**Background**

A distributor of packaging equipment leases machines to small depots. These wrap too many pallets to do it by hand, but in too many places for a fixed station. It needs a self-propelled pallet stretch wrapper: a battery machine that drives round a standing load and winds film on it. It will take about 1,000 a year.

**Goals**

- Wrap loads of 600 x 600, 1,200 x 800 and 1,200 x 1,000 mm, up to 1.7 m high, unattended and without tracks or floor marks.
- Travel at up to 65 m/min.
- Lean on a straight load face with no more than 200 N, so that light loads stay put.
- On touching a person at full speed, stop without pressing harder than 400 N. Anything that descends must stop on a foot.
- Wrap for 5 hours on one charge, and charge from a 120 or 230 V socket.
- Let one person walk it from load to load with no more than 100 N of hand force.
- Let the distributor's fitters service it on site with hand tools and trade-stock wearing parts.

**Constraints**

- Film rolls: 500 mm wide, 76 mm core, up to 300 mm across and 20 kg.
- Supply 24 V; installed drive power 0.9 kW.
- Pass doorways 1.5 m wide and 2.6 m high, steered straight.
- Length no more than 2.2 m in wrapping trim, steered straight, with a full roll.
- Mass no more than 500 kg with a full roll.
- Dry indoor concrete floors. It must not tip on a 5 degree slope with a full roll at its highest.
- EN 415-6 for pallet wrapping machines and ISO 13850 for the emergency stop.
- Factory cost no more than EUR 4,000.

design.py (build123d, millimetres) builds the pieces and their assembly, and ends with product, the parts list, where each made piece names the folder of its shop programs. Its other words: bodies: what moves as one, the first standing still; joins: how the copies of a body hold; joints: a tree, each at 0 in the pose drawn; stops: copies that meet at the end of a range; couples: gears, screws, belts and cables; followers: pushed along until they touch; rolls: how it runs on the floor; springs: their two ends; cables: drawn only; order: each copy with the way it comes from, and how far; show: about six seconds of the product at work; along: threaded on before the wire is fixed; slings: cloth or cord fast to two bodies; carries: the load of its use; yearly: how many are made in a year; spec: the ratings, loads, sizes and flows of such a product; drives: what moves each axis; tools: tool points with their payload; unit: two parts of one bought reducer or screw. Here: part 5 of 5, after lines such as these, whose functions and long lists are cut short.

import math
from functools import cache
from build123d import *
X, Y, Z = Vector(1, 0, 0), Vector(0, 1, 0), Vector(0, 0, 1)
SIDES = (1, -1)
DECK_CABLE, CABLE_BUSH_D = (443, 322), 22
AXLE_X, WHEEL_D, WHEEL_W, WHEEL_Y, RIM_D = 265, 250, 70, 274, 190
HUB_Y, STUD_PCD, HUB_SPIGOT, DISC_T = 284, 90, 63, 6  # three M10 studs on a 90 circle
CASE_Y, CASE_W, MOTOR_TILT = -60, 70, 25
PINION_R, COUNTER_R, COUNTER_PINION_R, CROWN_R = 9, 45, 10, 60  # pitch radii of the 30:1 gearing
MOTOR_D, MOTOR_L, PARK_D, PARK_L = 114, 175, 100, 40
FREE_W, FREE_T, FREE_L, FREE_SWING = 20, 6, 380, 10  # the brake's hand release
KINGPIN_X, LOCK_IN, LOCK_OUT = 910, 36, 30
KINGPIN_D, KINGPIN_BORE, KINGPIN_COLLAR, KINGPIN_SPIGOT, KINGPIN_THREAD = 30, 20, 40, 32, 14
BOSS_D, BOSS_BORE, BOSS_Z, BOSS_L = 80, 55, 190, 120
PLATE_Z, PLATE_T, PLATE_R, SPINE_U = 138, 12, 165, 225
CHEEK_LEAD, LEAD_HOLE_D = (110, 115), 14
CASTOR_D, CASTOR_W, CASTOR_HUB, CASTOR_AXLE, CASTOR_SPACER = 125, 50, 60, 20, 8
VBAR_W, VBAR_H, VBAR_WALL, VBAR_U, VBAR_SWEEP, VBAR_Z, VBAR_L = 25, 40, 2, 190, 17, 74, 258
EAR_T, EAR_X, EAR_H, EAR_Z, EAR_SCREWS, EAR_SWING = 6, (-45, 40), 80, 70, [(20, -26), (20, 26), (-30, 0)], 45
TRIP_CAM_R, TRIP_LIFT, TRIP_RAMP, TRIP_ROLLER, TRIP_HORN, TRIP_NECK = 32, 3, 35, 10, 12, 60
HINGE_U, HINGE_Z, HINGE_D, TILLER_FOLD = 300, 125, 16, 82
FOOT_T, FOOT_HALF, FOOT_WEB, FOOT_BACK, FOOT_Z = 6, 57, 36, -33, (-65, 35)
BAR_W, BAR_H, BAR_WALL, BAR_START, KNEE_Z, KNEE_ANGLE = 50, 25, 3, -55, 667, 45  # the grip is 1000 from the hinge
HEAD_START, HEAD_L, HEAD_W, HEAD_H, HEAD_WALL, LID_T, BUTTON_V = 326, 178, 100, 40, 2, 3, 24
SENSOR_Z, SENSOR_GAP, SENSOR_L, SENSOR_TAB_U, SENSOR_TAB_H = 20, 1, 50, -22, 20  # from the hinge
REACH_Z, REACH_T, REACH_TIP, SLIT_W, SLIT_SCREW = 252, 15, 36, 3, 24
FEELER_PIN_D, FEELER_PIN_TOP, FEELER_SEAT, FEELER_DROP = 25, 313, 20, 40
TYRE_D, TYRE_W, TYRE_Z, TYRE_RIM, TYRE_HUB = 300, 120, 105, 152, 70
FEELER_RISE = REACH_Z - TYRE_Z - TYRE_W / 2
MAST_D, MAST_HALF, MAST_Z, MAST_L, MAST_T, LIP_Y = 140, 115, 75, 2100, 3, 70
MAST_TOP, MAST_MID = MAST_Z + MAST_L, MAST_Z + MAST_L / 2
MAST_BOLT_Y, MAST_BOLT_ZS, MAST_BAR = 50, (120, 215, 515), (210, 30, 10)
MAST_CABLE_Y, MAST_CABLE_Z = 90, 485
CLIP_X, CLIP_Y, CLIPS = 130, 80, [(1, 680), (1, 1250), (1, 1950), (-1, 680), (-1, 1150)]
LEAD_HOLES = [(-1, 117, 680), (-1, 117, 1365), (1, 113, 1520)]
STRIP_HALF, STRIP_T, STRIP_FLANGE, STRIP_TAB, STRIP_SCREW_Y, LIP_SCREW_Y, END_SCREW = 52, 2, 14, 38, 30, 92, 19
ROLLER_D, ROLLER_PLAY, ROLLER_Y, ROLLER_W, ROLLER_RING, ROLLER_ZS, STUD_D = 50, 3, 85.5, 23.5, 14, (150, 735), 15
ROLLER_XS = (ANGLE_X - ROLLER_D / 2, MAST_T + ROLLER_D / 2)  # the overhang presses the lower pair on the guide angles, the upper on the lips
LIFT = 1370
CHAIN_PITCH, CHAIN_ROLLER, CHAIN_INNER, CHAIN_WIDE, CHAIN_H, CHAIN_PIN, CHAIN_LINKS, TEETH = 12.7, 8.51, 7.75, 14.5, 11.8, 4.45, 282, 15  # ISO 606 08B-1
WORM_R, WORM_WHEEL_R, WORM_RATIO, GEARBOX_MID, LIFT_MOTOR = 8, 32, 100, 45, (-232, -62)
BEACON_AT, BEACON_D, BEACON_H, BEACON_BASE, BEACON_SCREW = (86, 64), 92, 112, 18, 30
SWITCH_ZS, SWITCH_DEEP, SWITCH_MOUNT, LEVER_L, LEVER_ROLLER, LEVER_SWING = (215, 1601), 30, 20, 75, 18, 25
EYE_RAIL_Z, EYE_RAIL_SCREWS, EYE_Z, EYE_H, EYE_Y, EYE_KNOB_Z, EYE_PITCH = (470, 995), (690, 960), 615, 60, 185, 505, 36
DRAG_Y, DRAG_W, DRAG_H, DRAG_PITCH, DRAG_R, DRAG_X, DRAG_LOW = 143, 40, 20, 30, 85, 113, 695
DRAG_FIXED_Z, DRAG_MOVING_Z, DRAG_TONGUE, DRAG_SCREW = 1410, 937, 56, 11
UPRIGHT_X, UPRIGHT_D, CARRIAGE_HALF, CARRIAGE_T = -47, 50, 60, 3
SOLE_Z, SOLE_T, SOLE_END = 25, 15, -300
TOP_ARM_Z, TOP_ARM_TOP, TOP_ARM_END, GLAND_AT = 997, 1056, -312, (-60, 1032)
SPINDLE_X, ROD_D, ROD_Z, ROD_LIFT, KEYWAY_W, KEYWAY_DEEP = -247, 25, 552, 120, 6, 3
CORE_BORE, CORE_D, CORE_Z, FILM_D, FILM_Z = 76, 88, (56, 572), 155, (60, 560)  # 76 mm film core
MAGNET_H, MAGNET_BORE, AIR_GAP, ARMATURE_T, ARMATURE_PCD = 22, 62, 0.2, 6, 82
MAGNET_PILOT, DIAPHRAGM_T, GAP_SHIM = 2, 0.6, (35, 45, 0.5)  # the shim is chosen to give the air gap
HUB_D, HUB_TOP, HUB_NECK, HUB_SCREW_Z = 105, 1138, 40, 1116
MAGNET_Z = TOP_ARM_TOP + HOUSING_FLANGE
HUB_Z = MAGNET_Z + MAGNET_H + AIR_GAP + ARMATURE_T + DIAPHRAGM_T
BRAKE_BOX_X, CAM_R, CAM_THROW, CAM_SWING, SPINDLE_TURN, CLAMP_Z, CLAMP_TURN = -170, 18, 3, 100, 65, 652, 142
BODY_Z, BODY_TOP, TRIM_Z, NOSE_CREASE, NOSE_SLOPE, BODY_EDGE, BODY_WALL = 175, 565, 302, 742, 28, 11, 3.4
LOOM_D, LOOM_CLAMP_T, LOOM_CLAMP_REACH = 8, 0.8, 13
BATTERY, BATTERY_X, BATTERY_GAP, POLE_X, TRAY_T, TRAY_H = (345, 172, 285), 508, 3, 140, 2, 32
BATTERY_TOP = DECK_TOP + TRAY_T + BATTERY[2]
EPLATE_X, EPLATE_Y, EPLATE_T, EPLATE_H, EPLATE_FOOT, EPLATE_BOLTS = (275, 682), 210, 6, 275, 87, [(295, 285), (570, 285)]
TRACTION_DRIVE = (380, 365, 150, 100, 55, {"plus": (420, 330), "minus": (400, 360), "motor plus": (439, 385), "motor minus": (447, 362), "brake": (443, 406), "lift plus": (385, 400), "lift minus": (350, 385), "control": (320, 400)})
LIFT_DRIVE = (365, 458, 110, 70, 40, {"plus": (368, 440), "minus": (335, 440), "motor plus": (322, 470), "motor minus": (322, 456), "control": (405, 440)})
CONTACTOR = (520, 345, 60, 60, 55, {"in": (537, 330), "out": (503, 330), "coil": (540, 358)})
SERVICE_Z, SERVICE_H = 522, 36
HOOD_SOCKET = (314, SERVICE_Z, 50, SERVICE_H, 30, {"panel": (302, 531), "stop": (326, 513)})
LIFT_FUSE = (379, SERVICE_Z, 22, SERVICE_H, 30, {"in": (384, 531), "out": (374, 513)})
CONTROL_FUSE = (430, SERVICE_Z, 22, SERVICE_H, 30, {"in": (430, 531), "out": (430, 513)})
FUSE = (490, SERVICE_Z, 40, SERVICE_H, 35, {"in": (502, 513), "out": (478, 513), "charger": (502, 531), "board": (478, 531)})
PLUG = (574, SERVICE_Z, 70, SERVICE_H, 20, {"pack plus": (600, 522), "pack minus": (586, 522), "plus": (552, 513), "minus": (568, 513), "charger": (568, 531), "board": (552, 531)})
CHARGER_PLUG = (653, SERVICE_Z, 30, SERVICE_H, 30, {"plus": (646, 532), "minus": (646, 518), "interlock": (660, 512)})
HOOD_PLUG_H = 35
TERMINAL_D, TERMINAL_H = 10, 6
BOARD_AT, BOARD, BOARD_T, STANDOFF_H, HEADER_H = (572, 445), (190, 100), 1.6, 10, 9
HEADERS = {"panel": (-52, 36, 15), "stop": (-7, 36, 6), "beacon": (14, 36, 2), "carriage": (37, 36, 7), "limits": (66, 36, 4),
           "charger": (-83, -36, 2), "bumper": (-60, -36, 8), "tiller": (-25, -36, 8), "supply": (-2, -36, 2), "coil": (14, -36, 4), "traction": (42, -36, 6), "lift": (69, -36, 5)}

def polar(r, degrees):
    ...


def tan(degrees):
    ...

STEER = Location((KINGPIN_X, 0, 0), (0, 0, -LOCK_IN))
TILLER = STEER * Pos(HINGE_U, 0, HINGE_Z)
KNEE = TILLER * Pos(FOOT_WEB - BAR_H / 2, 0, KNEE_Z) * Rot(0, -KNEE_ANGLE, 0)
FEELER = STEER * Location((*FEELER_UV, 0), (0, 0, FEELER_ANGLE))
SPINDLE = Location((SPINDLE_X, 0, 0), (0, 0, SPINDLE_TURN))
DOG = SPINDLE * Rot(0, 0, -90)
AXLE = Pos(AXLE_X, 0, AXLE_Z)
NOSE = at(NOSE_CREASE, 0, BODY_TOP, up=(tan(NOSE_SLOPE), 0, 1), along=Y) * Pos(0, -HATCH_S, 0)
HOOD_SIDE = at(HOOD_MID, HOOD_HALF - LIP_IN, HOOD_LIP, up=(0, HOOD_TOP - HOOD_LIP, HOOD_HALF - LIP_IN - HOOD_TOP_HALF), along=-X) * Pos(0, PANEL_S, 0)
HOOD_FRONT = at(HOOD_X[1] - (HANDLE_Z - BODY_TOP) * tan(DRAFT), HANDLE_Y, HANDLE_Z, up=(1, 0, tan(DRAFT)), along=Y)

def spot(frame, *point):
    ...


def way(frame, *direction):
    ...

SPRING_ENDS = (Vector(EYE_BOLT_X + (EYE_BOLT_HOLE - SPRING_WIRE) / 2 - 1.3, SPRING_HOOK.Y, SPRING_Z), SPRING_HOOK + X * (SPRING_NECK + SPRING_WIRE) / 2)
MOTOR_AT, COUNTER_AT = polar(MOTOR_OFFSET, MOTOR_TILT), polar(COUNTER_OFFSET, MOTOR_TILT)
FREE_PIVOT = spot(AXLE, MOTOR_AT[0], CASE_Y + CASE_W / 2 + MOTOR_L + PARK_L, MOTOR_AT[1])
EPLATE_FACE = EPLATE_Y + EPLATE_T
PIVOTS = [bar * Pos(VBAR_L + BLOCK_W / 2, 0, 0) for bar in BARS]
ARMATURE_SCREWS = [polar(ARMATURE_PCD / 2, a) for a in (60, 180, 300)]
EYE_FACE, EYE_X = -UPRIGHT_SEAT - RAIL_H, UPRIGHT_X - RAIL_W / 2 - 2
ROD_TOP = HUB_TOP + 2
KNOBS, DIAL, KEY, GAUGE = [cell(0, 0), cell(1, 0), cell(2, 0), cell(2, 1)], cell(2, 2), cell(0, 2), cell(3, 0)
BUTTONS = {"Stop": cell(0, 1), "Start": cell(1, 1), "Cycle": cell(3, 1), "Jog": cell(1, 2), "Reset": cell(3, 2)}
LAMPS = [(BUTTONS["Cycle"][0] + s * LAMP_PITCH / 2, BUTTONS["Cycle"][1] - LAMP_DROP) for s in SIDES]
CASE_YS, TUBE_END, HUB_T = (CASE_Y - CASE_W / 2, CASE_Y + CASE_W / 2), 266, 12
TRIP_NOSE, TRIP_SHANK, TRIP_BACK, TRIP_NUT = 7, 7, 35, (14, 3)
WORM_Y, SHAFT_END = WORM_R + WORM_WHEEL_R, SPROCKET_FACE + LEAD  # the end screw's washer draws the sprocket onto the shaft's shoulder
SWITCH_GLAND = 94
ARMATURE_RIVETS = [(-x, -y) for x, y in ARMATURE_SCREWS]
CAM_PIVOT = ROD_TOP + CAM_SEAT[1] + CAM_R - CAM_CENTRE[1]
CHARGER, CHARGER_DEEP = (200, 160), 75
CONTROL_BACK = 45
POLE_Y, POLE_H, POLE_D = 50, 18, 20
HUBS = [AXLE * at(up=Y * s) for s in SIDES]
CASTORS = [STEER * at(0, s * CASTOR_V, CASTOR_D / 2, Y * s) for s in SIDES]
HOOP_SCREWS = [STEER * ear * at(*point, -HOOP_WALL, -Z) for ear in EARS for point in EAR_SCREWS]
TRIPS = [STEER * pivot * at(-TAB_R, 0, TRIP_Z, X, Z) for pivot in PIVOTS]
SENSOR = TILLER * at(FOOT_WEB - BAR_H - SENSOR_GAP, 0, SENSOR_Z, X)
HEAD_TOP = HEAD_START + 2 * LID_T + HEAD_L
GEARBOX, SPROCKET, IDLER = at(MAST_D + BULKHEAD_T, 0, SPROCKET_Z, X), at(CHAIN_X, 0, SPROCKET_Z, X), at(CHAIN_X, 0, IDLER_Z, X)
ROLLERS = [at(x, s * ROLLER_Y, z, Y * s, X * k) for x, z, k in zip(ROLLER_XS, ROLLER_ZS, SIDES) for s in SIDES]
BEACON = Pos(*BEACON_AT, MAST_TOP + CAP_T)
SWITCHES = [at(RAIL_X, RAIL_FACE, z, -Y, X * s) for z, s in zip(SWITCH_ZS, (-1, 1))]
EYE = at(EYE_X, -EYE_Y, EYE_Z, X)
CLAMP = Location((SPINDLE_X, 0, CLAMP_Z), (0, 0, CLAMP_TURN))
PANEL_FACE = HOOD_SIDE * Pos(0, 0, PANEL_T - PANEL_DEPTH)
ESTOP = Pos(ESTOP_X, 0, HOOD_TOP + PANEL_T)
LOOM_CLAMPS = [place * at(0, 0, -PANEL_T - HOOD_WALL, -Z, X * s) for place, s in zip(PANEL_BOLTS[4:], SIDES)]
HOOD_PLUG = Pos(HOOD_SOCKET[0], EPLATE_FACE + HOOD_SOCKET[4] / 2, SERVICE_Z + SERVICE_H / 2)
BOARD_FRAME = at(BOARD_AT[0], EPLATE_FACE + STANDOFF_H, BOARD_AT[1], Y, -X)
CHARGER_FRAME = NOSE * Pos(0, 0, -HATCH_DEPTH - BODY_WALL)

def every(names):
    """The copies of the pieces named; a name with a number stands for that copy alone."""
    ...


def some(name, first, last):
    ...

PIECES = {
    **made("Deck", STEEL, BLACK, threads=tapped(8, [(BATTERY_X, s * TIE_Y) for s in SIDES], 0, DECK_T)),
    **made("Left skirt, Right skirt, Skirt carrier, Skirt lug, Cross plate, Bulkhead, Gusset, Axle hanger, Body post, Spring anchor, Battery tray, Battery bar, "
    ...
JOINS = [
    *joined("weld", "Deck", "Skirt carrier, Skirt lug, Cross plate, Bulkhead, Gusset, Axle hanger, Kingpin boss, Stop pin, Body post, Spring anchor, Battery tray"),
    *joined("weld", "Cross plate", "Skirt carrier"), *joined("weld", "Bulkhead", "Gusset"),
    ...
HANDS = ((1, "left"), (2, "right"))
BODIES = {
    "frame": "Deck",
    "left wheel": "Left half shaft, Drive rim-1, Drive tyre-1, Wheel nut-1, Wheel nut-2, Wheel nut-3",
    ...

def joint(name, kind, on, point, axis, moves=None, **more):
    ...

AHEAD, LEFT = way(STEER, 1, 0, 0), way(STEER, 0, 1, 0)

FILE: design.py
JOINTS = [
    joint("traction", "hinge", "frame", spot(AXLE, 0, CASE_Y, 0), Y, "differential"),
    *[joint(name, "hinge", "frame", spot(hub, 0, 0, HUB_Y), Y) for name, hub in zip(("left wheel", "right wheel"), HUBS)],
    joint("countershaft", "hinge", "frame", spot(AXLE, COUNTER_AT[0], CASE_Y, COUNTER_AT[1]), Y),
    joint("traction rotor", "hinge", "frame", spot(AXLE, MOTOR_AT[0], CASE_Y, MOTOR_AT[1]), Y),
    joint("brake release", "hinge", "frame", FREE_PIVOT, Y, range=[0, FREE_SWING], holds_by=["Brake release-1", "Parking brake-1"]),
    joint("steering", "hinge", "frame", (KINGPIN_X, 0, BOSS_Z), Z, range=[0, LOCK_IN + LOCK_OUT], holds_by="load"),
    *[joint(name, "hinge", "steering", spot(place, 0, 0, CASTOR_HUB / 2), LEFT) for name, place in zip(("left front wheel", "right front wheel"), CASTORS)],
    joint("feeler height", "slide", "steering", spot(FEELER, 0, 0, REACH_Z), Z, range=[-FEELER_DROP, FEELER_RISE], holds_by=["Feeler bar-1", "Feeler pin-1"], comes_out=True),
    joint("feeler", "hinge", "feeler height", spot(FEELER, 0, 0, TYRE_Z), Z),
    *[joint(f"{side} bumper", "hinge", "steering", spot(STEER * PIVOTS[k - 1], 0, 0, VBAR_Z), Z, range=[-EAR_SWING, EAR_SWING]) for k, side in HANDS],
    *[joint(f"{side} plunger", "slide", "steering", TRIPS[k - 1].position, way(TRIPS[k - 1], 0, 0, -1), range=[0, TRIP_LIFT]) for k, side in HANDS],
    joint("tiller", "hinge", "steering", TILLER.position, LEFT, range=[0, TILLER_FOLD], holds_by=["Friction washer-1", "Tiller foot-1"]),
    joint("lift", "slide", "frame", (ROLLER_XS[0], 0, ROLLER_ZS[0]), Z, "carriage", range=[0, LIFT]),
    *[joint(f"roller {k + 1}", "hinge", "carriage", place.position, Y) for k, place in enumerate(ROLLERS)],
    joint("sprocket", "hinge", "frame", SPROCKET.position, X),
    joint("worm", "hinge", "frame", spot(GEARBOX, 0, WORM_Y, GEARBOX_MID), Y),
    joint("idler", "hinge", "frame", IDLER.position, X),
    *[joint(name, "hinge", "frame", spot(place, 0, 0, SWITCH_DEEP), Y, range=[0, LEVER_SWING]) for name, place in zip(("bottom switch", "top switch"), SWITCHES)],
    joint("spindle", "hinge", "carriage", (SPINDLE_X, 0, MAGNET_Z), Z),
    joint("armature", "slide", "spindle", (SPINDLE_X, 0, HUB_Z), -Z, range=[0, AIR_GAP]),
    # At the top of its slide the rod also turns in the hub, into its parked place
    joint("rod", "slide", "spindle", (SPINDLE_X, 0, HUB_SCREW_Z), Z, range=[0, ROD_LIFT], holds_by="hand", after={"release lever": CAM_SWING}),
    joint("draw rod", "slide", "rod", (SPINDLE_X, 0, ROD_TOP), -Z, range=[-0.1, CAM_THROW]),
    joint("release lever", "hinge", "draw rod", (SPINDLE_X, 0, CAM_PIVOT), way(SPINDLE, 0, -1, 0), range=[0, CAM_SWING], holds_by=["Cam lever-1", "Cam seat-1"]),
]


def put(names, side=None, travel=60, **more):
    return {"put": [f"@{name[1:]}" for name in [names] if name[0] == "@"] or every(names), **({"from": list(Vector(side).normalized()), "travel": travel} if side else {}), **more}


def group(name, *steps):
    return {"group": name, "steps": list(steps)}


def both(names, left, travel=60):
    """Copy 1 of these pieces from the left, and copy 2 from the right."""
    return [put(", ".join(f"{name}-{k + 1}" for name in names.split(", ")), left * s, travel) for k, s in enumerate(SIDES)]


def raised(height, *bodies):
    """The copies of these bodies, lifted out of the way."""
    return {copy: [0, 0, height] for body in bodies for copy in every(BODIES[body])}


def sprung(names, side):
    """A circlip is opened with pliers and slid on."""
    return put(names, side, 30)


PANEL_OUT, NOSE_OUT, HEAD_UP, ARM_OUT = way(HOOD_SIDE, 0, 0, 1), way(NOSE, 0, 0, 1), way(KNEE, 0, 0, 1), way(FEELER, 1, 0, 0)
ORDER = [
    put("Deck"), put("Bulkhead", -X), put("Gusset, Axle hanger, Spring anchor, Skirt carrier, Skirt lug", -Z), put("Cross plate", -Z, 250), put("Kingpin boss, Stop pin", Z, 160), put("Body post, Battery tray", Z),
    put("Stop sleeve", -Z), put("Cable bush-3", Z, 30),
    group("spring screw", put("Eye bolt"), put("Eye nut-2", -X, 80), put("Eye sleeve", -X, 70)), put("@spring screw", X, 40), put("Eye nut-1", -X, 30),
    put("Axle case, Traction motor, Parking brake, Brake release, Traction rotor, Countershaft, Differential, Left half shaft, Right half shaft, Axle bearing", -Z, 540), put("Axle bolt", -Z),
    *both("Drive rim, Drive tyre", Y, 100), put(some("Wheel nut", 1, 3), Y), put(some("Wheel nut", 4, 6), -Y),
    group("feeler arm", put("Feeler tube"), put("Arm spacer", Z), put("Feeler gusset-1", way(FEELER, 0, 1, 0)), put("Feeler riser", ARM_OUT), put("Feeler ramp", Z), put("Feeler bar", Z), put("Feeler gusset-2", way(FEELER, 0, -1, 0))),
    group("steering",
          put("Steering plate"), put("Cheek, Fender", -Z), put("Kingpin, Spring post", Z), *both("V bar", LEFT), *both("Pivot block", LEFT), put("Switch tab, Sensor tab", Z), *both("Tiller bush", -LEFT, 20),
          put(some("Pivot bush", 1, 2), -Z, 20), put(some("Pivot bush", 3, 4), Z, 20), *both("Cheek grommet", LEFT, 20), *both("Friction washer", LEFT, 20), put("Kingpin liner-1", -Z, 20),
          put("Front axle", -LEFT, 240), *both("Wheel spacer", LEFT, 80), *both("Front wheel, Front tread, Front wheel bearings", LEFT, 70), *both("Axle washer", LEFT, 20), *both("Front axle screw", LEFT, 30),
          *[step for k, side in HANDS for step in (
              group(f"{side} switch", put(f"Bumper switch-{k}, Switch plunger-{k}"), put(f"Switch lock nut-{k}", way(TRIPS[k - 1], 0, 0, 1), 30)), put(f"@{side} switch", way(TRIPS[k - 1], 0, 0, -1), 30))],
          put("Tiller sensor", AHEAD), put("Sensor nut", path=[list(-AHEAD * 22), [0, 0, 60]]),
          put("@feeler arm", Z), put("Arm washer", Z), put("Arm bolt", Z)),
    put("Kingpin inner ring-1, Kingpin outer ring-1", -Z), put("Kingpin spacer", Z, 120), put("Kingpin inner ring-2, Kingpin outer ring-2", Z), put("@steering", -Z, 220), put("Kingpin nut", Z), put("Kingpin liner-2", Z, 20), put("Steering spring", -Z, 250),
    put("Left skirt", Y, 260), put("Right skirt", -Y, 260), put(some("Skirt screw", 1, 2), Y), put(some("Skirt screw", 4, 5), -Y), put("Skirt screw-3, Skirt screw-6", -X),
    group("mast",
          put("Mast"), put("Guide angle, Mast bar", Z, MAST_L), put("Mast foot", -Z), put("Slot guard, Cable clip", Z, MAST_L), put(some("Rivet nut", 1, 2), Y, 20),
          put("Buffer-1, Buffer-2", Z), put("Buffer screw-1, Buffer screw-2", -Z), put("Grommet-1, Grommet-2", -Y, 20), put("Grommet-3", Y, 20)),
    put("@mast", -X), put("Mast bolt", -X), put(some("Cable bush", 1, 2), X, 30),
    group("lift drive", put("Worm box, Lift motor, Worm rotor, Worm wheel"), put("Key", Y, 20)),
    put("@lift drive", X, 70), put("Gearbox screw", X), put("Sprocket", -X, 150), put("Sprocket washer", -X, 120), put("Sprocket screw", -X, 120),
    group("brake head",
          group("hub", put("Brake hub"), put("Brake armature, Armature spring", -Z, 100), put("Armature screw", -Z), put("Gap shim", -Z)),
          put("Brake housing"), put("Hub inner ring-1, Hub outer ring-1", -Z), put("Hub inner ring-2, Hub outer ring-2", Z), put("Brake magnet, Brake terminal box", Z), put("@hub", Z, 100), sprung("Hub circlip", -Z)),
    group("cone", put("Core cone"), put("Cone inner ring-1, Cone outer ring-1", -Z), put("Cone inner ring-2, Cone outer ring-2", Z)),
    group("carriage",
          put("Upright"), put("Sole", -Z), put("Top arm", Z), put("Slider plate", X), put("Slider bridge", X, 100), put("Chain anchor", X), put(some("Rivet nut", 3, 4), Y, 20), put(some("Rivet nut", 5, 8), -Y, 20),
          put("Roller stud-1, Roller stud-3", Y), put("Roller stud-2, Roller stud-4", -Y), put("Stud nut-1, Stud nut-3", -Y, 25), put("Stud nut-2, Stud nut-4", Y, 25),
          put("Roller-1, Roller ring-1, Roller-3, Roller ring-3", Y), put("Roller-2, Roller ring-2, Roller-4, Roller ring-4", -Y), sprung("Stud circlip-1, Stud circlip-3", Y), sprung("Stud circlip-2, Stud circlip-4", -Y),
          put("Side pad-1, Pad stud-1, Side pad-3, Pad stud-3", Y), put("Side pad-2, Pad stud-2, Side pad-4, Pad stud-4", -Y), put("Pad nut-1, Pad nut-3", -Y, 25), put("Pad nut-2, Pad nut-4", Y, 25),
          put("Cone stud", Z), put("Safety pad", -Z), put("@cone", Z, 80), sprung("Stud circlip-5", Z), put("@brake head", Z, 80), put("Brake screw", path=[[0, 0, -90], [-200, 0, 0]]),
          *both("Gland", Y, 20), *[put(f"Gland nut-{k + 1}", path=[[0, -20 * s, 0], [-50, 0, 0], [0, 0, -70], [0, 150 * s, 0]]) for k, s in enumerate(SIDES)],
          put("Moving chain bracket", Y), put("Bracket screw-3, Bracket screw-4", Y), put("Switch cam, Photocell rail", -Y), put(some("Bracket screw", 5, 8), -Y),
          put("Slide nut", -Z, 80), put("Photocell bracket", -Y), put("Slide knob, Slide screw", -Y), put("Photocell", X), put("Photocell screw", -X)),
    put("@carriage", Z, MAST_L + 100),
    group("idler", put("Idler fork"), put("Tension bolt", -Z, 200), put("Fork nut", Z, 80), put("Idler, Idler ring", Y, 80), put("Idler bolt", -X), put("Idler nut", X)),
    group("mast cap",
          put("Mast cap"), put("Cap rib", -Z), put("Beacon base, Beacon lens", Z), put("Beacon screw", -Z), put("Buffer-3, Buffer-4", -Z), put("Buffer screw-3, Buffer screw-4", Z), put("@idler", -Z, 90), put("Tension nut", Z)),
    # The mast is still open at the back. With the carriage propped up, the chain is laid round both sprockets, and its two links are closed through the hand hole.
    put("@mast cap", Z, 200), put("Lip screw", -X), put("Lift chain", in_place="threaded"), put("Hand cover", X), put("Cover screw", X),
    put("Cover strip", path=[[-STRIP_FLANGE - 2, 0, 0], [0, 0, MAST_L + 200]]), put("Strip screw-3, Strip screw-4", -X),
    group("electrics",
          put("Electrical plate"), put("Traction drive, Lift drive, Contactor, Hood socket, Hood plug, Lift fuse, Control fuse, Main fuse, Battery plug, Charger plug, Standoff", Y), put("Unit screw, Logic board", Y), put("Board screw", Y)),
    put("@electrics", Z), put("Plate bolt", Z), put("Battery", Z), put("Tie rod", Z), put("Battery bar", Z), put("Tie nut", Z),
    group("body", put("Body"), put("Trim strip", Z, 320), put("Hood magnet", Z), put("Hatch", NOSE_OUT), put("Charger", -NOSE_OUT), put("Hatch screw", NOSE_OUT)),
    put("@body", Z, MAST_L + 200), put("Body washer", Z), put("Body screw", Z),
    group("panel",
          put("Control panel"), put("Stop button, Start button, Selector button, Reset button, Key switch, Battery gauge, Mode lamp", PANEL_OUT), put(some("Control nut", 1, 6) + ", Potentiometer", -PANEL_OUT),
          put("Bush nut", PANEL_OUT), put("Knob, Tension dial", PANEL_OUT)),
    group("stop station", put("Stop plate"), put("Emergency stop, Mushroom head", Z), put("Control nut-7", -Z)),
    group("hood",
          put("Hood"), put("Hood strike", -Z), put("@panel", PANEL_OUT), put("@stop station", Z), put(some("Panel screw", 1, 4), PANEL_OUT), put("Panel screw-5, Panel screw-6", Z), put(some("Panel nut", 1, 4), -PANEL_OUT, 20),
          put("Loom clamp", -Z), put("Panel nut-5, Panel nut-6", -Z), put("Hood handle", way(HOOD_FRONT, 0, 0, 1)), put("Handle screw", way(HOOD_FRONT, 0, 0, -1), 20)),
    put("@hood", Z),
    group("switch rail", put("Switch rail"), put("Switch nut-1", -Z, 80), put("Switch nut-2", Z, 260), put("Limit switch, Switch lever", -Y), put("Switch screw", -Y)),
    put("@switch rail", path=[[0, 0, -40], [0, -120, 0]]), put("Rail screw", -Y),
    put("Fixed chain bracket", Y), put("Bracket screw-1, Bracket screw-2", Y), put("Energy chain, Chain end", Y), put("Tongue screw-1, Tongue screw-2", -X, 20), put("Tongue screw-3, Tongue screw-4", X, 20),
    put("Tongue nut-1, Tongue nut-2", X, 20), put("Tongue nut-3, Tongue nut-4", -X, 20),
    *[step for k, side in HANDS for step in (
        group(f"{side} bumper", put(f"Bumper cam-{k}"), put(f"Pivot pin-{k}", -Z, 20), put(f"Bumper bracket-{k}", way(HOOP_SCREWS[3 * k - 1], 0, 0, 1))), put(f"@{side} bumper", Z, 80))],
    sprung("Pivot circlip", -Z), put("Hoop", AHEAD, 130), *[put(some(name, 3 * k - 2, 3 * k), way(HOOP_SCREWS[3 * k - 1], 0, 0, 1)) for k, _ in HANDS for name in ("Hoop washer", "Hoop screw")],
    group("tiller",
          put("Tiller foot"), put("Tiller stem", Z), put("Tiller neck", HEAD_UP), put("Head floor", HEAD_UP), put("Tiller head", HEAD_UP), put("Lid seat", HEAD_UP), *both("Loop grip", LEFT),
          put("Head lid", HEAD_UP), put("Tiller button, Lid screw", HEAD_UP)),
    put("Hinge spacer", AHEAD), put("@tiller", AHEAD, 90), put("Tiller pin", -LEFT, 140), put("Disc spring", LEFT, 30), put("Tiller nut", LEFT, 30),
    group("feeler wheel", put("Feeler pin"), put("Feeler tyre, Feeler rim, Feeler bearings", -Z, 120), sprung("Feeler circlip", -Z)),
    put("@feeler wheel", -Z), put("Slit screw", way(FEELER, 0, 1, 0)),
    put("Spindle rod", Z, 650), put("Dog screw", way(DOG, 1, 0, 0)), put("Dog nut", way(DOG, 1, 0, 0)), put("Core cap", -Z), put("Cap set screw", way(SPINDLE, 1, 0, 0)),
    group("draw rod", put("Lever stud, Cam lever, Lever grip, Cam seat"), put("Draw rod", -Z)),
    put("@draw rod", Z, 700), put("Grip ring", -Z), put("Pressure disc", -Z), put("Draw nut", -Z), put("Spring clamp, Clamp grip", way(CLAMP, 1, 0, 0)),
    put("Film core, Film roll", path=[[0, 0, 52], [-200, 0, 0]], aside=raised(ROD_LIFT, "rod", "draw rod", "release lever")),
    put("Strip screw-1, Strip screw-2", -X, 15, aside=raised(200, "carriage", "spindle", "armature", "rod", "draw rod", "release lever", *[f"roller {k + 1}" for k in range(len(ROLLERS))])),
]

BEND = 3.3  # least bend radius, in cable diameters


def run(d, body, *points):
    """Points and directions along straights that meet in rounded corners."""
    points = [Vector(p) for p in points]
    ways = [(b - a).normalized() for a, b in zip(points, points[1:])]
    marks = [(points[0], ways[0])]
    for corner, a, b in zip(points[1:], ways, ways[1:]):
        back = BEND * d * tan(a.get_angle(b) / 2)
        marks += [(corner - a * back, a), (corner + b * back, b)]
    return [[body, list(p), list(w)] for p, w in (*marks, (points[-1], ways[-1]))]


def coil(body, start, end, turns, r=10):
    axis = Plane(start, x_dir=Y.cross(Vector(end) - Vector(start)), z_dir=Vector(end) - Vector(start))
    rise = (Vector(end) - Vector(start)).length / turns
    return [[body, list(spot(axis.location, *polar(r, 90 * k), rise * k / 4)), list(way(axis.location, *polar(r, 90 * k + 90), rise / 2 / math.pi).normalized())] for k in range(4 * turns + 1)]


def cable(d, *runs, finish="black rubber"):
    return {"d": d, "finish": finish, "through": [mark for part in runs for mark in part]}


def lead(d, *points, body="frame", finish="black rubber"):
    return cable(d, run(d, body, *points), finish=finish)


def terminal(unit, name):
    x, z = unit[-1][name]
    return Vector(x, EPLATE_FACE + unit[4] + TERMINAL_H, z)


def header(name, aside=0):
    return spot(BOARD_FRAME, HEADERS[name][0] + aside, HEADERS[name][1], BOARD_T + HEADER_H)


def out(point, y):
    return Vector(point.X, y, point.Z)


def leaving(point, y):
    return [point, out(point, y)]


def jumper(d, a, b, y, finish="black rubber"):
    return lead(d, a, out(a, y), out(b, y), b, finish=finish)


def to_mast(start, y, hole):
    """From a header, round the rear end of the electrical plate and through a hole in the bulkhead."""
    x = EPLATE_X[0] + 242 - y
    return [*leaving(start, y), (x, y, start.Z), (x, hole + 70, start.Z), (MAST_D + 50, hole, MAST_CABLE_Z)]


def to_kingpin(start, y, dx, dy, rise):
    """From a header, round the front end of the electrical plate and down to the kingpin's mouth."""
    z = BOSS_Z + BOSS_L + KINGPIN_THREAD
    return [*leaving(start, y), (EPLATE_X[1] + y - 210, y, start.Z), (KINGPIN_X - 110, 130, z + rise), (KINGPIN_X + dx, dy, z + rise), (KINGPIN_X + dx, dy, z)]


def clipped(side, aside, top):
    """From a hole in the bulkhead, past the mast's bar and up through the clips."""
    y, inside = side * (CLIP_Y + aside), MAST_D - 29
    return [(inside, side * (MAST_CABLE_Y + aside), MAST_CABLE_Z), (inside, y, MAST_BOLT_ZS[-1] + 40), (CLIP_X, y, CLIPS[0][1] - 40), (CLIP_X, y, top)]


def slack(aside, y, clamp):
    """From the hood's plug, a loop above the batteries, and through a clamp under the hood's top. The hood can be lifted far enough to pull the plug."""
    start, grip, z = spot(HOOD_PLUG, aside, 0, HOOD_PLUG_H), spot(clamp, LOOM_CLAMP_REACH, 0, LOOM_D / 2 + LOOM_CLAMP_T + 0.1), BODY_TOP + 40
    return [start, (start.X, start.Y, z), (start.X, y, z), out(grip, y), out(grip, 60)]


def behind(point, deep):
    return spot(PANEL_FACE, *point, -deep)


POLE_Z, PACK_Y, POLE_XS = BATTERY_TOP + 11, (BATTERY[1] + BATTERY_GAP) / 2 + POLE_Y, (BATTERY_X - POLE_X, BATTERY_X + POLE_X)
MOTOR_BOX = spot(AXLE, MOTOR_AT[0] + 66, CASE_YS[1] + MOTOR_L, MOTOR_AT[1])
BRAKE_INLET = spot(AXLE, MOTOR_AT[0] + polar(PARK_D / 2, -20)[0], CASE_YS[1] + MOTOR_L + PARK_L / 2, MOTOR_AT[1] + polar(PARK_D / 2, -20)[1])

CHARGER_INLET = Vector(CHARGER_PLUG[0] + CHARGER_PLUG[2] / 2, EPLATE_FACE + CHARGER_PLUG[4] - 8, SERVICE_Z)
LIFT_MOTOR_TOP = spot(GEARBOX, LIFT_MOTOR[0] + 30, WORM_Y + 40, GEARBOX_MID)
LOW_LEAD, HIGH_LEAD, DRAG_LEAD = [Vector(x, s * MAST_HALF, z) for s, x, z in LEAD_HOLES]
LOW_GLAND, HIGH_GLAND = [spot(place, 0, -SWITCH_GLAND, SWITCH_DEEP / 2) for place in SWITCHES]
PANEL_LOOM = [(KNOBS[0], 22), (KNOBS[1], 22), (KNOBS[2], 22), (GAUGE, 22), (BUTTONS["Cycle"], CONTROL_BACK), (LAMPS[0], 14), (LAMPS[1], 14), (KNOBS[3], 22),
              (BUTTONS["Start"], CONTROL_BACK), (BUTTONS["Stop"], CONTROL_BACK), (KEY, CONTROL_BACK), (BUTTONS["Jog"], CONTROL_BACK), (DIAL, 22), (BUTTONS["Reset"], CONTROL_BACK)]
DRAG_MOUTH = Vector(DRAG_X - 2 * DRAG_R, DRAG_Y, DRAG_MOVING_Z)
STEM_U, RED_LEAD, GREY_LEAD = FOOT_WEB - BAR_H / 2, "red rubber", "grey rubber"

# Rails
#   24 V power: two 12 V 130 Ah blocks in series, plug, 60 A fuse, contactor; 10 mm2 leads; 47 A rated, 112 A for a few seconds.
#   24 V control: tapped behind the main fuse, 3 A blade fuse, then the key switch; 1.3 A.
#   5 V logic: switching regulator on the board; 0.1 A for the controller, the potentiometers, the lamps and the inputs.
#   Charging: 24 V 20 A in 6 mm2 leads, through the charger's plug to behind the main fuse; the charger's interlock contact blocks a start.
# Loads and inputs
#   Traction motor, 36 A and 90 A peak: traction drive, two single 10 mm2 leads through the deck. Its ramps are set to 0.5 m/s2, which keeps the front wheels loaded.
#   Axle brake, 1.1 A: traction drive, a lead of its own beside them. The hand release's microswitch breaks this circuit, and the drive does not run while it is open.
#   Lift motor, 11 A and 22 A peak: lift drive, fed from the traction drive's studs through a 25 A fuse; single 4 mm2 leads; the worm holds the load.
#   Film brake, 0.46 A: logic board, one cable through the mast and the energy chain.
#   Beacon, 0.2 A, and both limit switches: logic board, leads inside the mast.
#   Tiller buttons, tiller sensor and bumper switches: logic board, leads through the hollow kingpin. The wrapping cycle runs only with the tiller upright, and its buttons only with it lowered.
#   Panel: a loom from the logic board through the hood's plug, looped from unit to unit. It sets 35 to 65 m/min, 1 to 4.6 m/min of lift, the brake, and the time for the base and top laps.
# Stop circuit, all in contacts
#   The mushroom's first contact and both bumper switches feed a relay that holds itself; the relay feeds the contactor's coil, 0.4 A. Opening one cuts both drives and lets the axle's brake close.
#   Only Reset pulls the relay in again, and only through the contactor's mirror contact: a welded contactor allows no restart.
#   The mushroom's second contact disables the traction drive, and the relay's second contact forbids driving ahead and lifting, whatever the contactor does.
#   Each bumper switch also closes a second contact to the controller, which so finds a bridged one.
#   Held down, the tiller's reverse button feeds the contactor past the bumper switches, but not past the mushroom: the cart backs off what it has hit.
#   The safety pad lies in series with the lift drive's DOWN input; when it opens, the controller also raises the carriage by 100.
CABLES = [
    lead(7, (POLE_XS[0], PACK_Y - POLE_D / 2, POLE_Z), (POLE_XS[0], POLE_D / 2 - PACK_Y, POLE_Z)),
    lead(7, (POLE_XS[1] + 2, PACK_Y + POLE_D / 2, POLE_Z), (POLE_XS[1] + 2, 270, POLE_Z), *leaving(terminal(PLUG, "pack plus"), 270)[::-1], finish=RED_LEAD),
    lead(7, (POLE_XS[1] - POLE_D / 2, -PACK_Y, POLE_Z), (terminal(PLUG, "pack minus").X, -PACK_Y, POLE_Z), (terminal(PLUG, "pack minus").X, 270, POLE_Z), *leaving(terminal(PLUG, "pack minus"), 270)[::-1]),
    jumper(7, terminal(PLUG, "plus"), terminal(FUSE, "in"), 283, RED_LEAD),
    jumper(7, terminal(FUSE, "out"), terminal(CONTACTOR, "in"), 303, RED_LEAD),
    jumper(7, terminal(CONTACTOR, "out"), terminal(TRACTION_DRIVE, "plus"), 303, RED_LEAD),
    jumper(7, terminal(PLUG, "minus"), terminal(TRACTION_DRIVE, "minus"), 340),
    jumper(4.5, terminal(TRACTION_DRIVE, "lift plus"), terminal(LIFT_FUSE, "in"), 302, RED_LEAD),
    jumper(4.5, terminal(LIFT_FUSE, "out"), terminal(LIFT_DRIVE, "plus"), 294, RED_LEAD),
    jumper(4.5, terminal(TRACTION_DRIVE, "lift minus"), terminal(LIFT_DRIVE, "minus"), 294),
    *[lead(7, *leaving(start, DECK_CABLE[1] - 2), (start.X, DECK_CABLE[1] - 2, MOTOR_BOX.Z), (start.X, MOTOR_BOX.Y, MOTOR_BOX.Z), finish=finish)
      for start, finish in ((terminal(TRACTION_DRIVE, "motor plus"), RED_LEAD), (terminal(TRACTION_DRIVE, "motor minus"), "black rubber"))],
    lead(4, *leaving(terminal(TRACTION_DRIVE, "brake"), DECK_CABLE[1] + 5), (DECK_CABLE[0], DECK_CABLE[1] + 5, BRAKE_INLET.Z), (DECK_CABLE[0], BRAKE_INLET.Y, BRAKE_INLET.Z), BRAKE_INLET),
    *[lead(4.5, *leaving(start, 282), (x, 282, start.Z), (x, end.Y, end.Z + 20), end + Z * 20, end, finish=finish)
      for start, x, end, finish in ((terminal(LIFT_DRIVE, "motor plus"), EPLATE_X[0] - 17, LIFT_MOTOR_TOP + Y * 5, RED_LEAD), (terminal(LIFT_DRIVE, "motor minus"), EPLATE_X[0] - 9, LIFT_MOTOR_TOP - Y * 5, "black rubber"))],
    jumper(3, terminal(FUSE, "board"), terminal(CONTROL_FUSE, "in"), 270, RED_LEAD),
    jumper(3, terminal(CONTROL_FUSE, "out"), header("supply", 2), 291, RED_LEAD),
    jumper(3, terminal(PLUG, "board"), header("supply", -2), 295),
    jumper(5, header("coil"), terminal(CONTACTOR, "coil"), 296),
    jumper(5, header("traction"), terminal(TRACTION_DRIVE, "control"), 350, GREY_LEAD),
    jumper(5, header("lift"), terminal(LIFT_DRIVE, "control"), 282, GREY_LEAD),
    *[lead(d, spot(CHARGER_FRAME, CHARGER[0] / 2, y, -50), spot(CHARGER_FRAME, CHARGER[0] / 2 + 70, y, -50), CHARGER_INLET + (50, 0, z), CHARGER_INLET + Z * z, finish=finish)
      for d, y, z, finish in ((5, 40, 10, RED_LEAD), (5, 20, 0, "black rubber"), (4, 0, -10, GREY_LEAD))],
    jumper(5, terminal(CHARGER_PLUG, "plus"), terminal(FUSE, "charger"), 303, RED_LEAD),
    jumper(5, terminal(CHARGER_PLUG, "minus"), terminal(PLUG, "charger"), 282),
    jumper(4, terminal(CHARGER_PLUG, "interlock"), header("charger"), 266, GREY_LEAD),

    jumper(LOOM_D, header("panel"), terminal(HOOD_SOCKET, "panel"), 323, GREY_LEAD),
    jumper(LOOM_D, header("stop"), terminal(HOOD_SOCKET, "stop"), 313, GREY_LEAD),
    lead(LOOM_D, *slack(-10, -112, LOOM_CLAMPS[0]), behind(KNOBS[0], 110), behind(*PANEL_LOOM[0]), finish=GREY_LEAD),
    *[lead(4, behind(a, deep_a), behind(a, 62), behind(b, 62), behind(b, deep_b), finish=GREY_LEAD) for (a, deep_a), (b, deep_b) in zip(PANEL_LOOM, PANEL_LOOM[1:])],
    lead(LOOM_D, *slack(10, -90, LOOM_CLAMPS[1]), *[spot(ESTOP, 0, y, -deep) for y, deep in ((60, 110), (0, 110), (0, CONTROL_BACK))], finish=GREY_LEAD),

    lead(5, *to_mast(header("beacon"), 276, MAST_CABLE_Y - 5), *clipped(1, -5, MAST_TOP - 160), (*BEACON_AT, MAST_TOP - 50), BEACON.position),
    cable(7,
          run(7, "frame", *to_mast(header("carriage"), 284, MAST_CABLE_Y + 4), *clipped(1, 4, DRAG_LEAD.Z - 150), out(DRAG_LEAD, CLIP_Y + 4), out(DRAG_LEAD, DRAG_Y), (DRAG_X, DRAG_Y, DRAG_FIXED_Z)),
          [["frame", [DRAG_X - DRAG_R + x, DRAG_Y, DRAG_LOW + z], [z / DRAG_R, 0, -x / DRAG_R]] for x, z in ((DRAG_R, 0), (0, -DRAG_R), (-DRAG_R, 0))],
          run(7, "carriage", DRAG_MOUTH, (GLAND_AT[0], DRAG_Y, GLAND_AT[1]), (GLAND_AT[0], 10, GLAND_AT[1]), (BRAKE_BOX_X, 3, GLAND_AT[1]), (BRAKE_BOX_X, 3, TOP_ARM_TOP)), finish=GREY_LEAD),
    cable(3.5,
          run(3.5, "carriage", (BRAKE_BOX_X, -4, TOP_ARM_TOP), (BRAKE_BOX_X, -4, GLAND_AT[1]), (GLAND_AT[0], -10, GLAND_AT[1]), (GLAND_AT[0], -102, GLAND_AT[1]), (GLAND_AT[0] - 6, -102, GLAND_AT[1] - 16)),
          coil("carriage", (EYE_X - 4, -102, TOP_ARM_Z - 6), (EYE_X - 4, -102, EYE_Z + 76), 12),
          run(3.5, "carriage", spot(EYE, 28, 50, 9), spot(EYE, 12, 44, 9), spot(EYE, 12, 25, 9))),
    lead(3.5, (UPRIGHT_X, 0, SOLE_Z), (UPRIGHT_X, 0, TOP_ARM_Z + 16), (BRAKE_BOX_X - 5, -3, TOP_ARM_Z + 16), (BRAKE_BOX_X - 5, -3, TOP_ARM_TOP), body="carriage"),
    lead(5, *to_mast(header("limits", -4), 268, 4 - MAST_CABLE_Y), (LOW_LEAD.X, 4 - MAST_CABLE_Y, MAST_CABLE_Z), out(LOW_LEAD, 4 - MAST_CABLE_Y), out(LOW_LEAD, -160), LOW_GLAND + (12, -25, 260), LOW_GLAND + Z * 120, LOW_GLAND, finish=GREY_LEAD),
    cable(3.5,
          run(3.5, "frame", *to_mast(header("limits", 4), 262, -4 - MAST_CABLE_Y), *clipped(-1, 4, HIGH_LEAD.Z - 150), HIGH_LEAD + Y * 19, HIGH_LEAD - Y * 18, HIGH_LEAD + (14, -28, -10)),
          coil("frame", HIGH_GLAND + (66, -6, -148), HIGH_GLAND + (8, -2, -34), 7),
          run(3.5, "frame", HIGH_GLAND - Z * 6, HIGH_GLAND)),

    cable(5,
          run(5, "frame", *to_kingpin(header("tiller", -6), 288, -4.5, 0, 32)),
          run(5, "steering", *[spot(STEER, *p) for p in ((-4.5, 0, PLATE_Z), (-4.5, 0, 100), (150, 0, 100))]),
          run(5, "tiller", spot(TILLER, STEM_U, 0, BAR_START), KNEE.position, spot(KNEE, 0, 0, HEAD_START + 30), spot(KNEE, 0, BUTTON_V, HEAD_TOP - 80), spot(KNEE, 0, BUTTON_V, HEAD_TOP - 28))),
    lead(3, *[spot(KNEE, 0, s * (BUTTON_V - 5), HEAD_TOP - deep) for s, deep in ((1, 28), (1, 45), (-1, 45), (-1, 28))], body="tiller"),
    cable(3.5,
          run(3.5, "frame", *to_kingpin(header("tiller", 10), 295, 4.5, 0, 46)),
          run(3.5, "steering", *[spot(STEER, *p) for p in ((4.5, 0, PLATE_Z), (4.5, 0, 121), (SPINE_U + 14, 0, 121), (SPINE_U + 14, 0, HINGE_Z + SENSOR_Z))], spot(SENSOR, 0, 0, -SENSOR_L))),
    *[cable(5,
            run(5, "frame", *to_kingpin(header("bumper", 7 * s), 277 + 4 * s, 0, 4.5 * s, 32 - 7 * s)),
            run(5, "steering", *[spot(STEER, u, s * v, z) for u, v, z in ((0, 4.5, PLATE_Z), (0, 4.5, CHEEK_LEAD[1]), (CHEEK_LEAD[0], 12, CHEEK_LEAD[1]), (CHEEK_LEAD[0], 90, CHEEK_LEAD[1]))],
                spot(trip, 0, 0, -TRIP_BACK - 70), spot(trip, 0, 0, -TRIP_BACK))) for s, trip in zip(SIDES, TRIPS)],
]


def wrapping(travel, lift):
    """The joints' values after so much travel along the load."""
    turn = lambda d: math.degrees(2 * travel / d)
    return {"traction": turn(WHEEL_D), "lift": lift, "spindle": turn(FILM_D), "feeler": -turn(TYRE_D), "left front wheel": turn(CASTOR_D), "right front wheel": turn(CASTOR_D)}


product = {
    "name": "Self-propelled pallet stretch wrapper",
    "yearly": 1000,
    "pieces": PIECES,
    "bodies": {name: every(names) for name, names in BODIES.items()},
    "joins": JOINS,
    "joints": JOINTS,
    "stops": [
        *[{"joint": "steering", "at": end, "between": ["Steering plate-1", "Stop sleeve-1"]} for end in (0, LOCK_IN + LOCK_OUT)],
        *[{"joint": "tiller", "at": end, "between": ["Tiller foot-1", "Cheek-1"]} for end in (0, TILLER_FOLD)],
        {"joint": "feeler height", "at": FEELER_RISE, "between": ["Feeler tyre-1", "Feeler bar-1"]},
        *[{"joint": f"{side} bumper", "at": s * EAR_SWING, "between": [f"Bumper cam-{k}", f"Switch tab-{k}"]} for k, side in HANDS for s in SIDES],
        *[{"joint": "brake release", "at": end, "between": ["Brake release-1", "Deck-1"]} for end in (0, FREE_SWING)],
        {"joint": "armature", "at": 0, "between": ["Brake armature-1", "Brake hub-1"]}, {"joint": "armature", "at": AIR_GAP, "between": ["Brake armature-1", "Brake magnet-1"]},
        {"joint": "lift", "at": 0, "between": ["Slider plate-1", "Buffer-1"]}, {"joint": "lift", "at": LIFT, "between": ["Slider plate-1", "Buffer-3"]},
        {"joint": "rod", "at": 0, "between": ["Core cap-1", "Film core-1"]}, {"joint": "rod", "at": ROD_LIFT, "between": ["Spindle rod-1", "Dog screw-1"]},
    ],
    "couples": [
        # These ratios hold on a straight; at a corner the differential lets the two wheels turn at different speeds
        *[{"follows": f"{side.lower()} wheel", "drive": "traction", "ratio": 1, "between": [f"{side} half shaft-1", "Differential-1"], "unit": True} for side in ("Left", "Right")],
        {"follows": "countershaft", "drive": "traction", "ratio": -CROWN_R / COUNTER_PINION_R, "between": ["Countershaft-1", "Differential-1"], "unit": True},
        {"follows": "traction rotor", "drive": "countershaft", "ratio": -COUNTER_R / PINION_R, "between": ["Traction rotor-1", "Countershaft-1"], "unit": True},
        # The motor turns the worm, the worm the sprocket, and the chain, whose two ends travel with the anchor, lifts the carriage; here all follow the carriage
        {"follows": "sprocket", "drive": "lift", "ratio": 360 / (TEETH * CHAIN_PITCH), "between": ["Sprocket-1", "Chain anchor-1"], "belt": "Lift chain-1"},
        {"follows": "idler", "drive": "sprocket", "between": ["Idler-1", "Sprocket-1"], "belt": "Lift chain-1"},
        {"follows": "worm", "drive": "sprocket", "ratio": WORM_RATIO, "between": ["Worm rotor-1", "Worm wheel-1"], "unit": True},
        *[{"follows": f"roller {k}", "drive": "lift", "between": [f"Roller-{k}", track], "friction": True} for k, track in enumerate(every("Guide angle, Mast, Mast"), 1)],
    ],
    "followers": [
        {"joint": "bottom switch", "between": ["Switch lever-1", "Switch cam-1"], "toward": 1},
        {"joint": "top switch", "between": ["Switch lever-2", "Switch cam-1"], "toward": -1},
        *[{"joint": f"{side} plunger", "between": [f"Switch plunger-{k}", f"Bumper cam-{k}"], "toward": -1} for k, side in HANDS],
        {"joint": "draw rod", "between": ["Cam lever-1", "Cam seat-1"], "toward": 1},
    ],
    "springs": [
        {"copy": "Steering spring-1", "from": ["frame", list(SPRING_ENDS[0])], "to": ["steering", list(SPRING_ENDS[1])]},
        {"copy": "Hoop-1", **{end: [f"{side} bumper", list(HOOP_SCREWS[3 * k - 1].position)] for end, (k, side) in zip(("from", "to"), HANDS)}},
        {"copy": "Armature spring-1", "from": ["spindle", list(spot(DOG, *ARMATURE_SCREWS[0], HUB_Z))], "to": ["armature", list(spot(DOG, *ARMATURE_RIVETS[1], HUB_Z - DIAPHRAGM_T))]},
    ],
    "slings": [["Energy chain-1", "frame", "carriage"]],  # a chain of hinged plastic links that folds in a hanging loop
    # Both rear wheels drive; the two steered front wheels roll too, along the curve that the steering sets
    "rolls": {"along": [1, 0, 0], "wheels": [["left wheel", "Drive tyre-1"], ["right wheel", "Drive tyre-2"]], "driven_by": "right wheel"},
    "drives": [
        {"joint": "traction", "by": ["Traction motor-1", "Traction rotor-1"], "rated": 72, "peak": 180, "speed": 496, "brake": True},
        {"joint": "lift", "by": ["Lift motor-1", "Worm rotor-1"], "rated": 900, "peak": 1800, "speed": 76, "brake": True},  # it has no brake of its own: the self-locking worm holds
    ],
    "tools": [{"on": "Core cone-1", "at": [SPINDLE_X, 0, sum(FILM_Z) / 2], "payload_kg": 20}],
    "carries": [{"on": ["Core cone-1"], "newtons": 200}],
    "cables": CABLES,
    "order": ORDER,
    "show": [
        {"move": {"steering": LOCK_IN}, "seconds": 1},
        {"move": wrapping(400, LIFT), "seconds": 2.5, "steady": True},
        {"move": wrapping(800, 0), "seconds": 2, "steady": True},
        {"move": {"steering": 0, "tiller": 60}, "seconds": 1},
        {"move": {"tiller": 0}, "seconds": 0.7},
    ],
    "spec": {
        "size": [1830, None, 2290], "grams": 395000, "volts": 24, "watts": 900, "run_hours": 5,
        "loads": [{"on": "Feeler tyre-1", "newtons": 150, "way": list(LEFT)}, {"on": "Hoop-1", "newtons": 100, "way": list(-AHEAD)}, {"joint": "tiller", "newtons": 100}],
    },
}
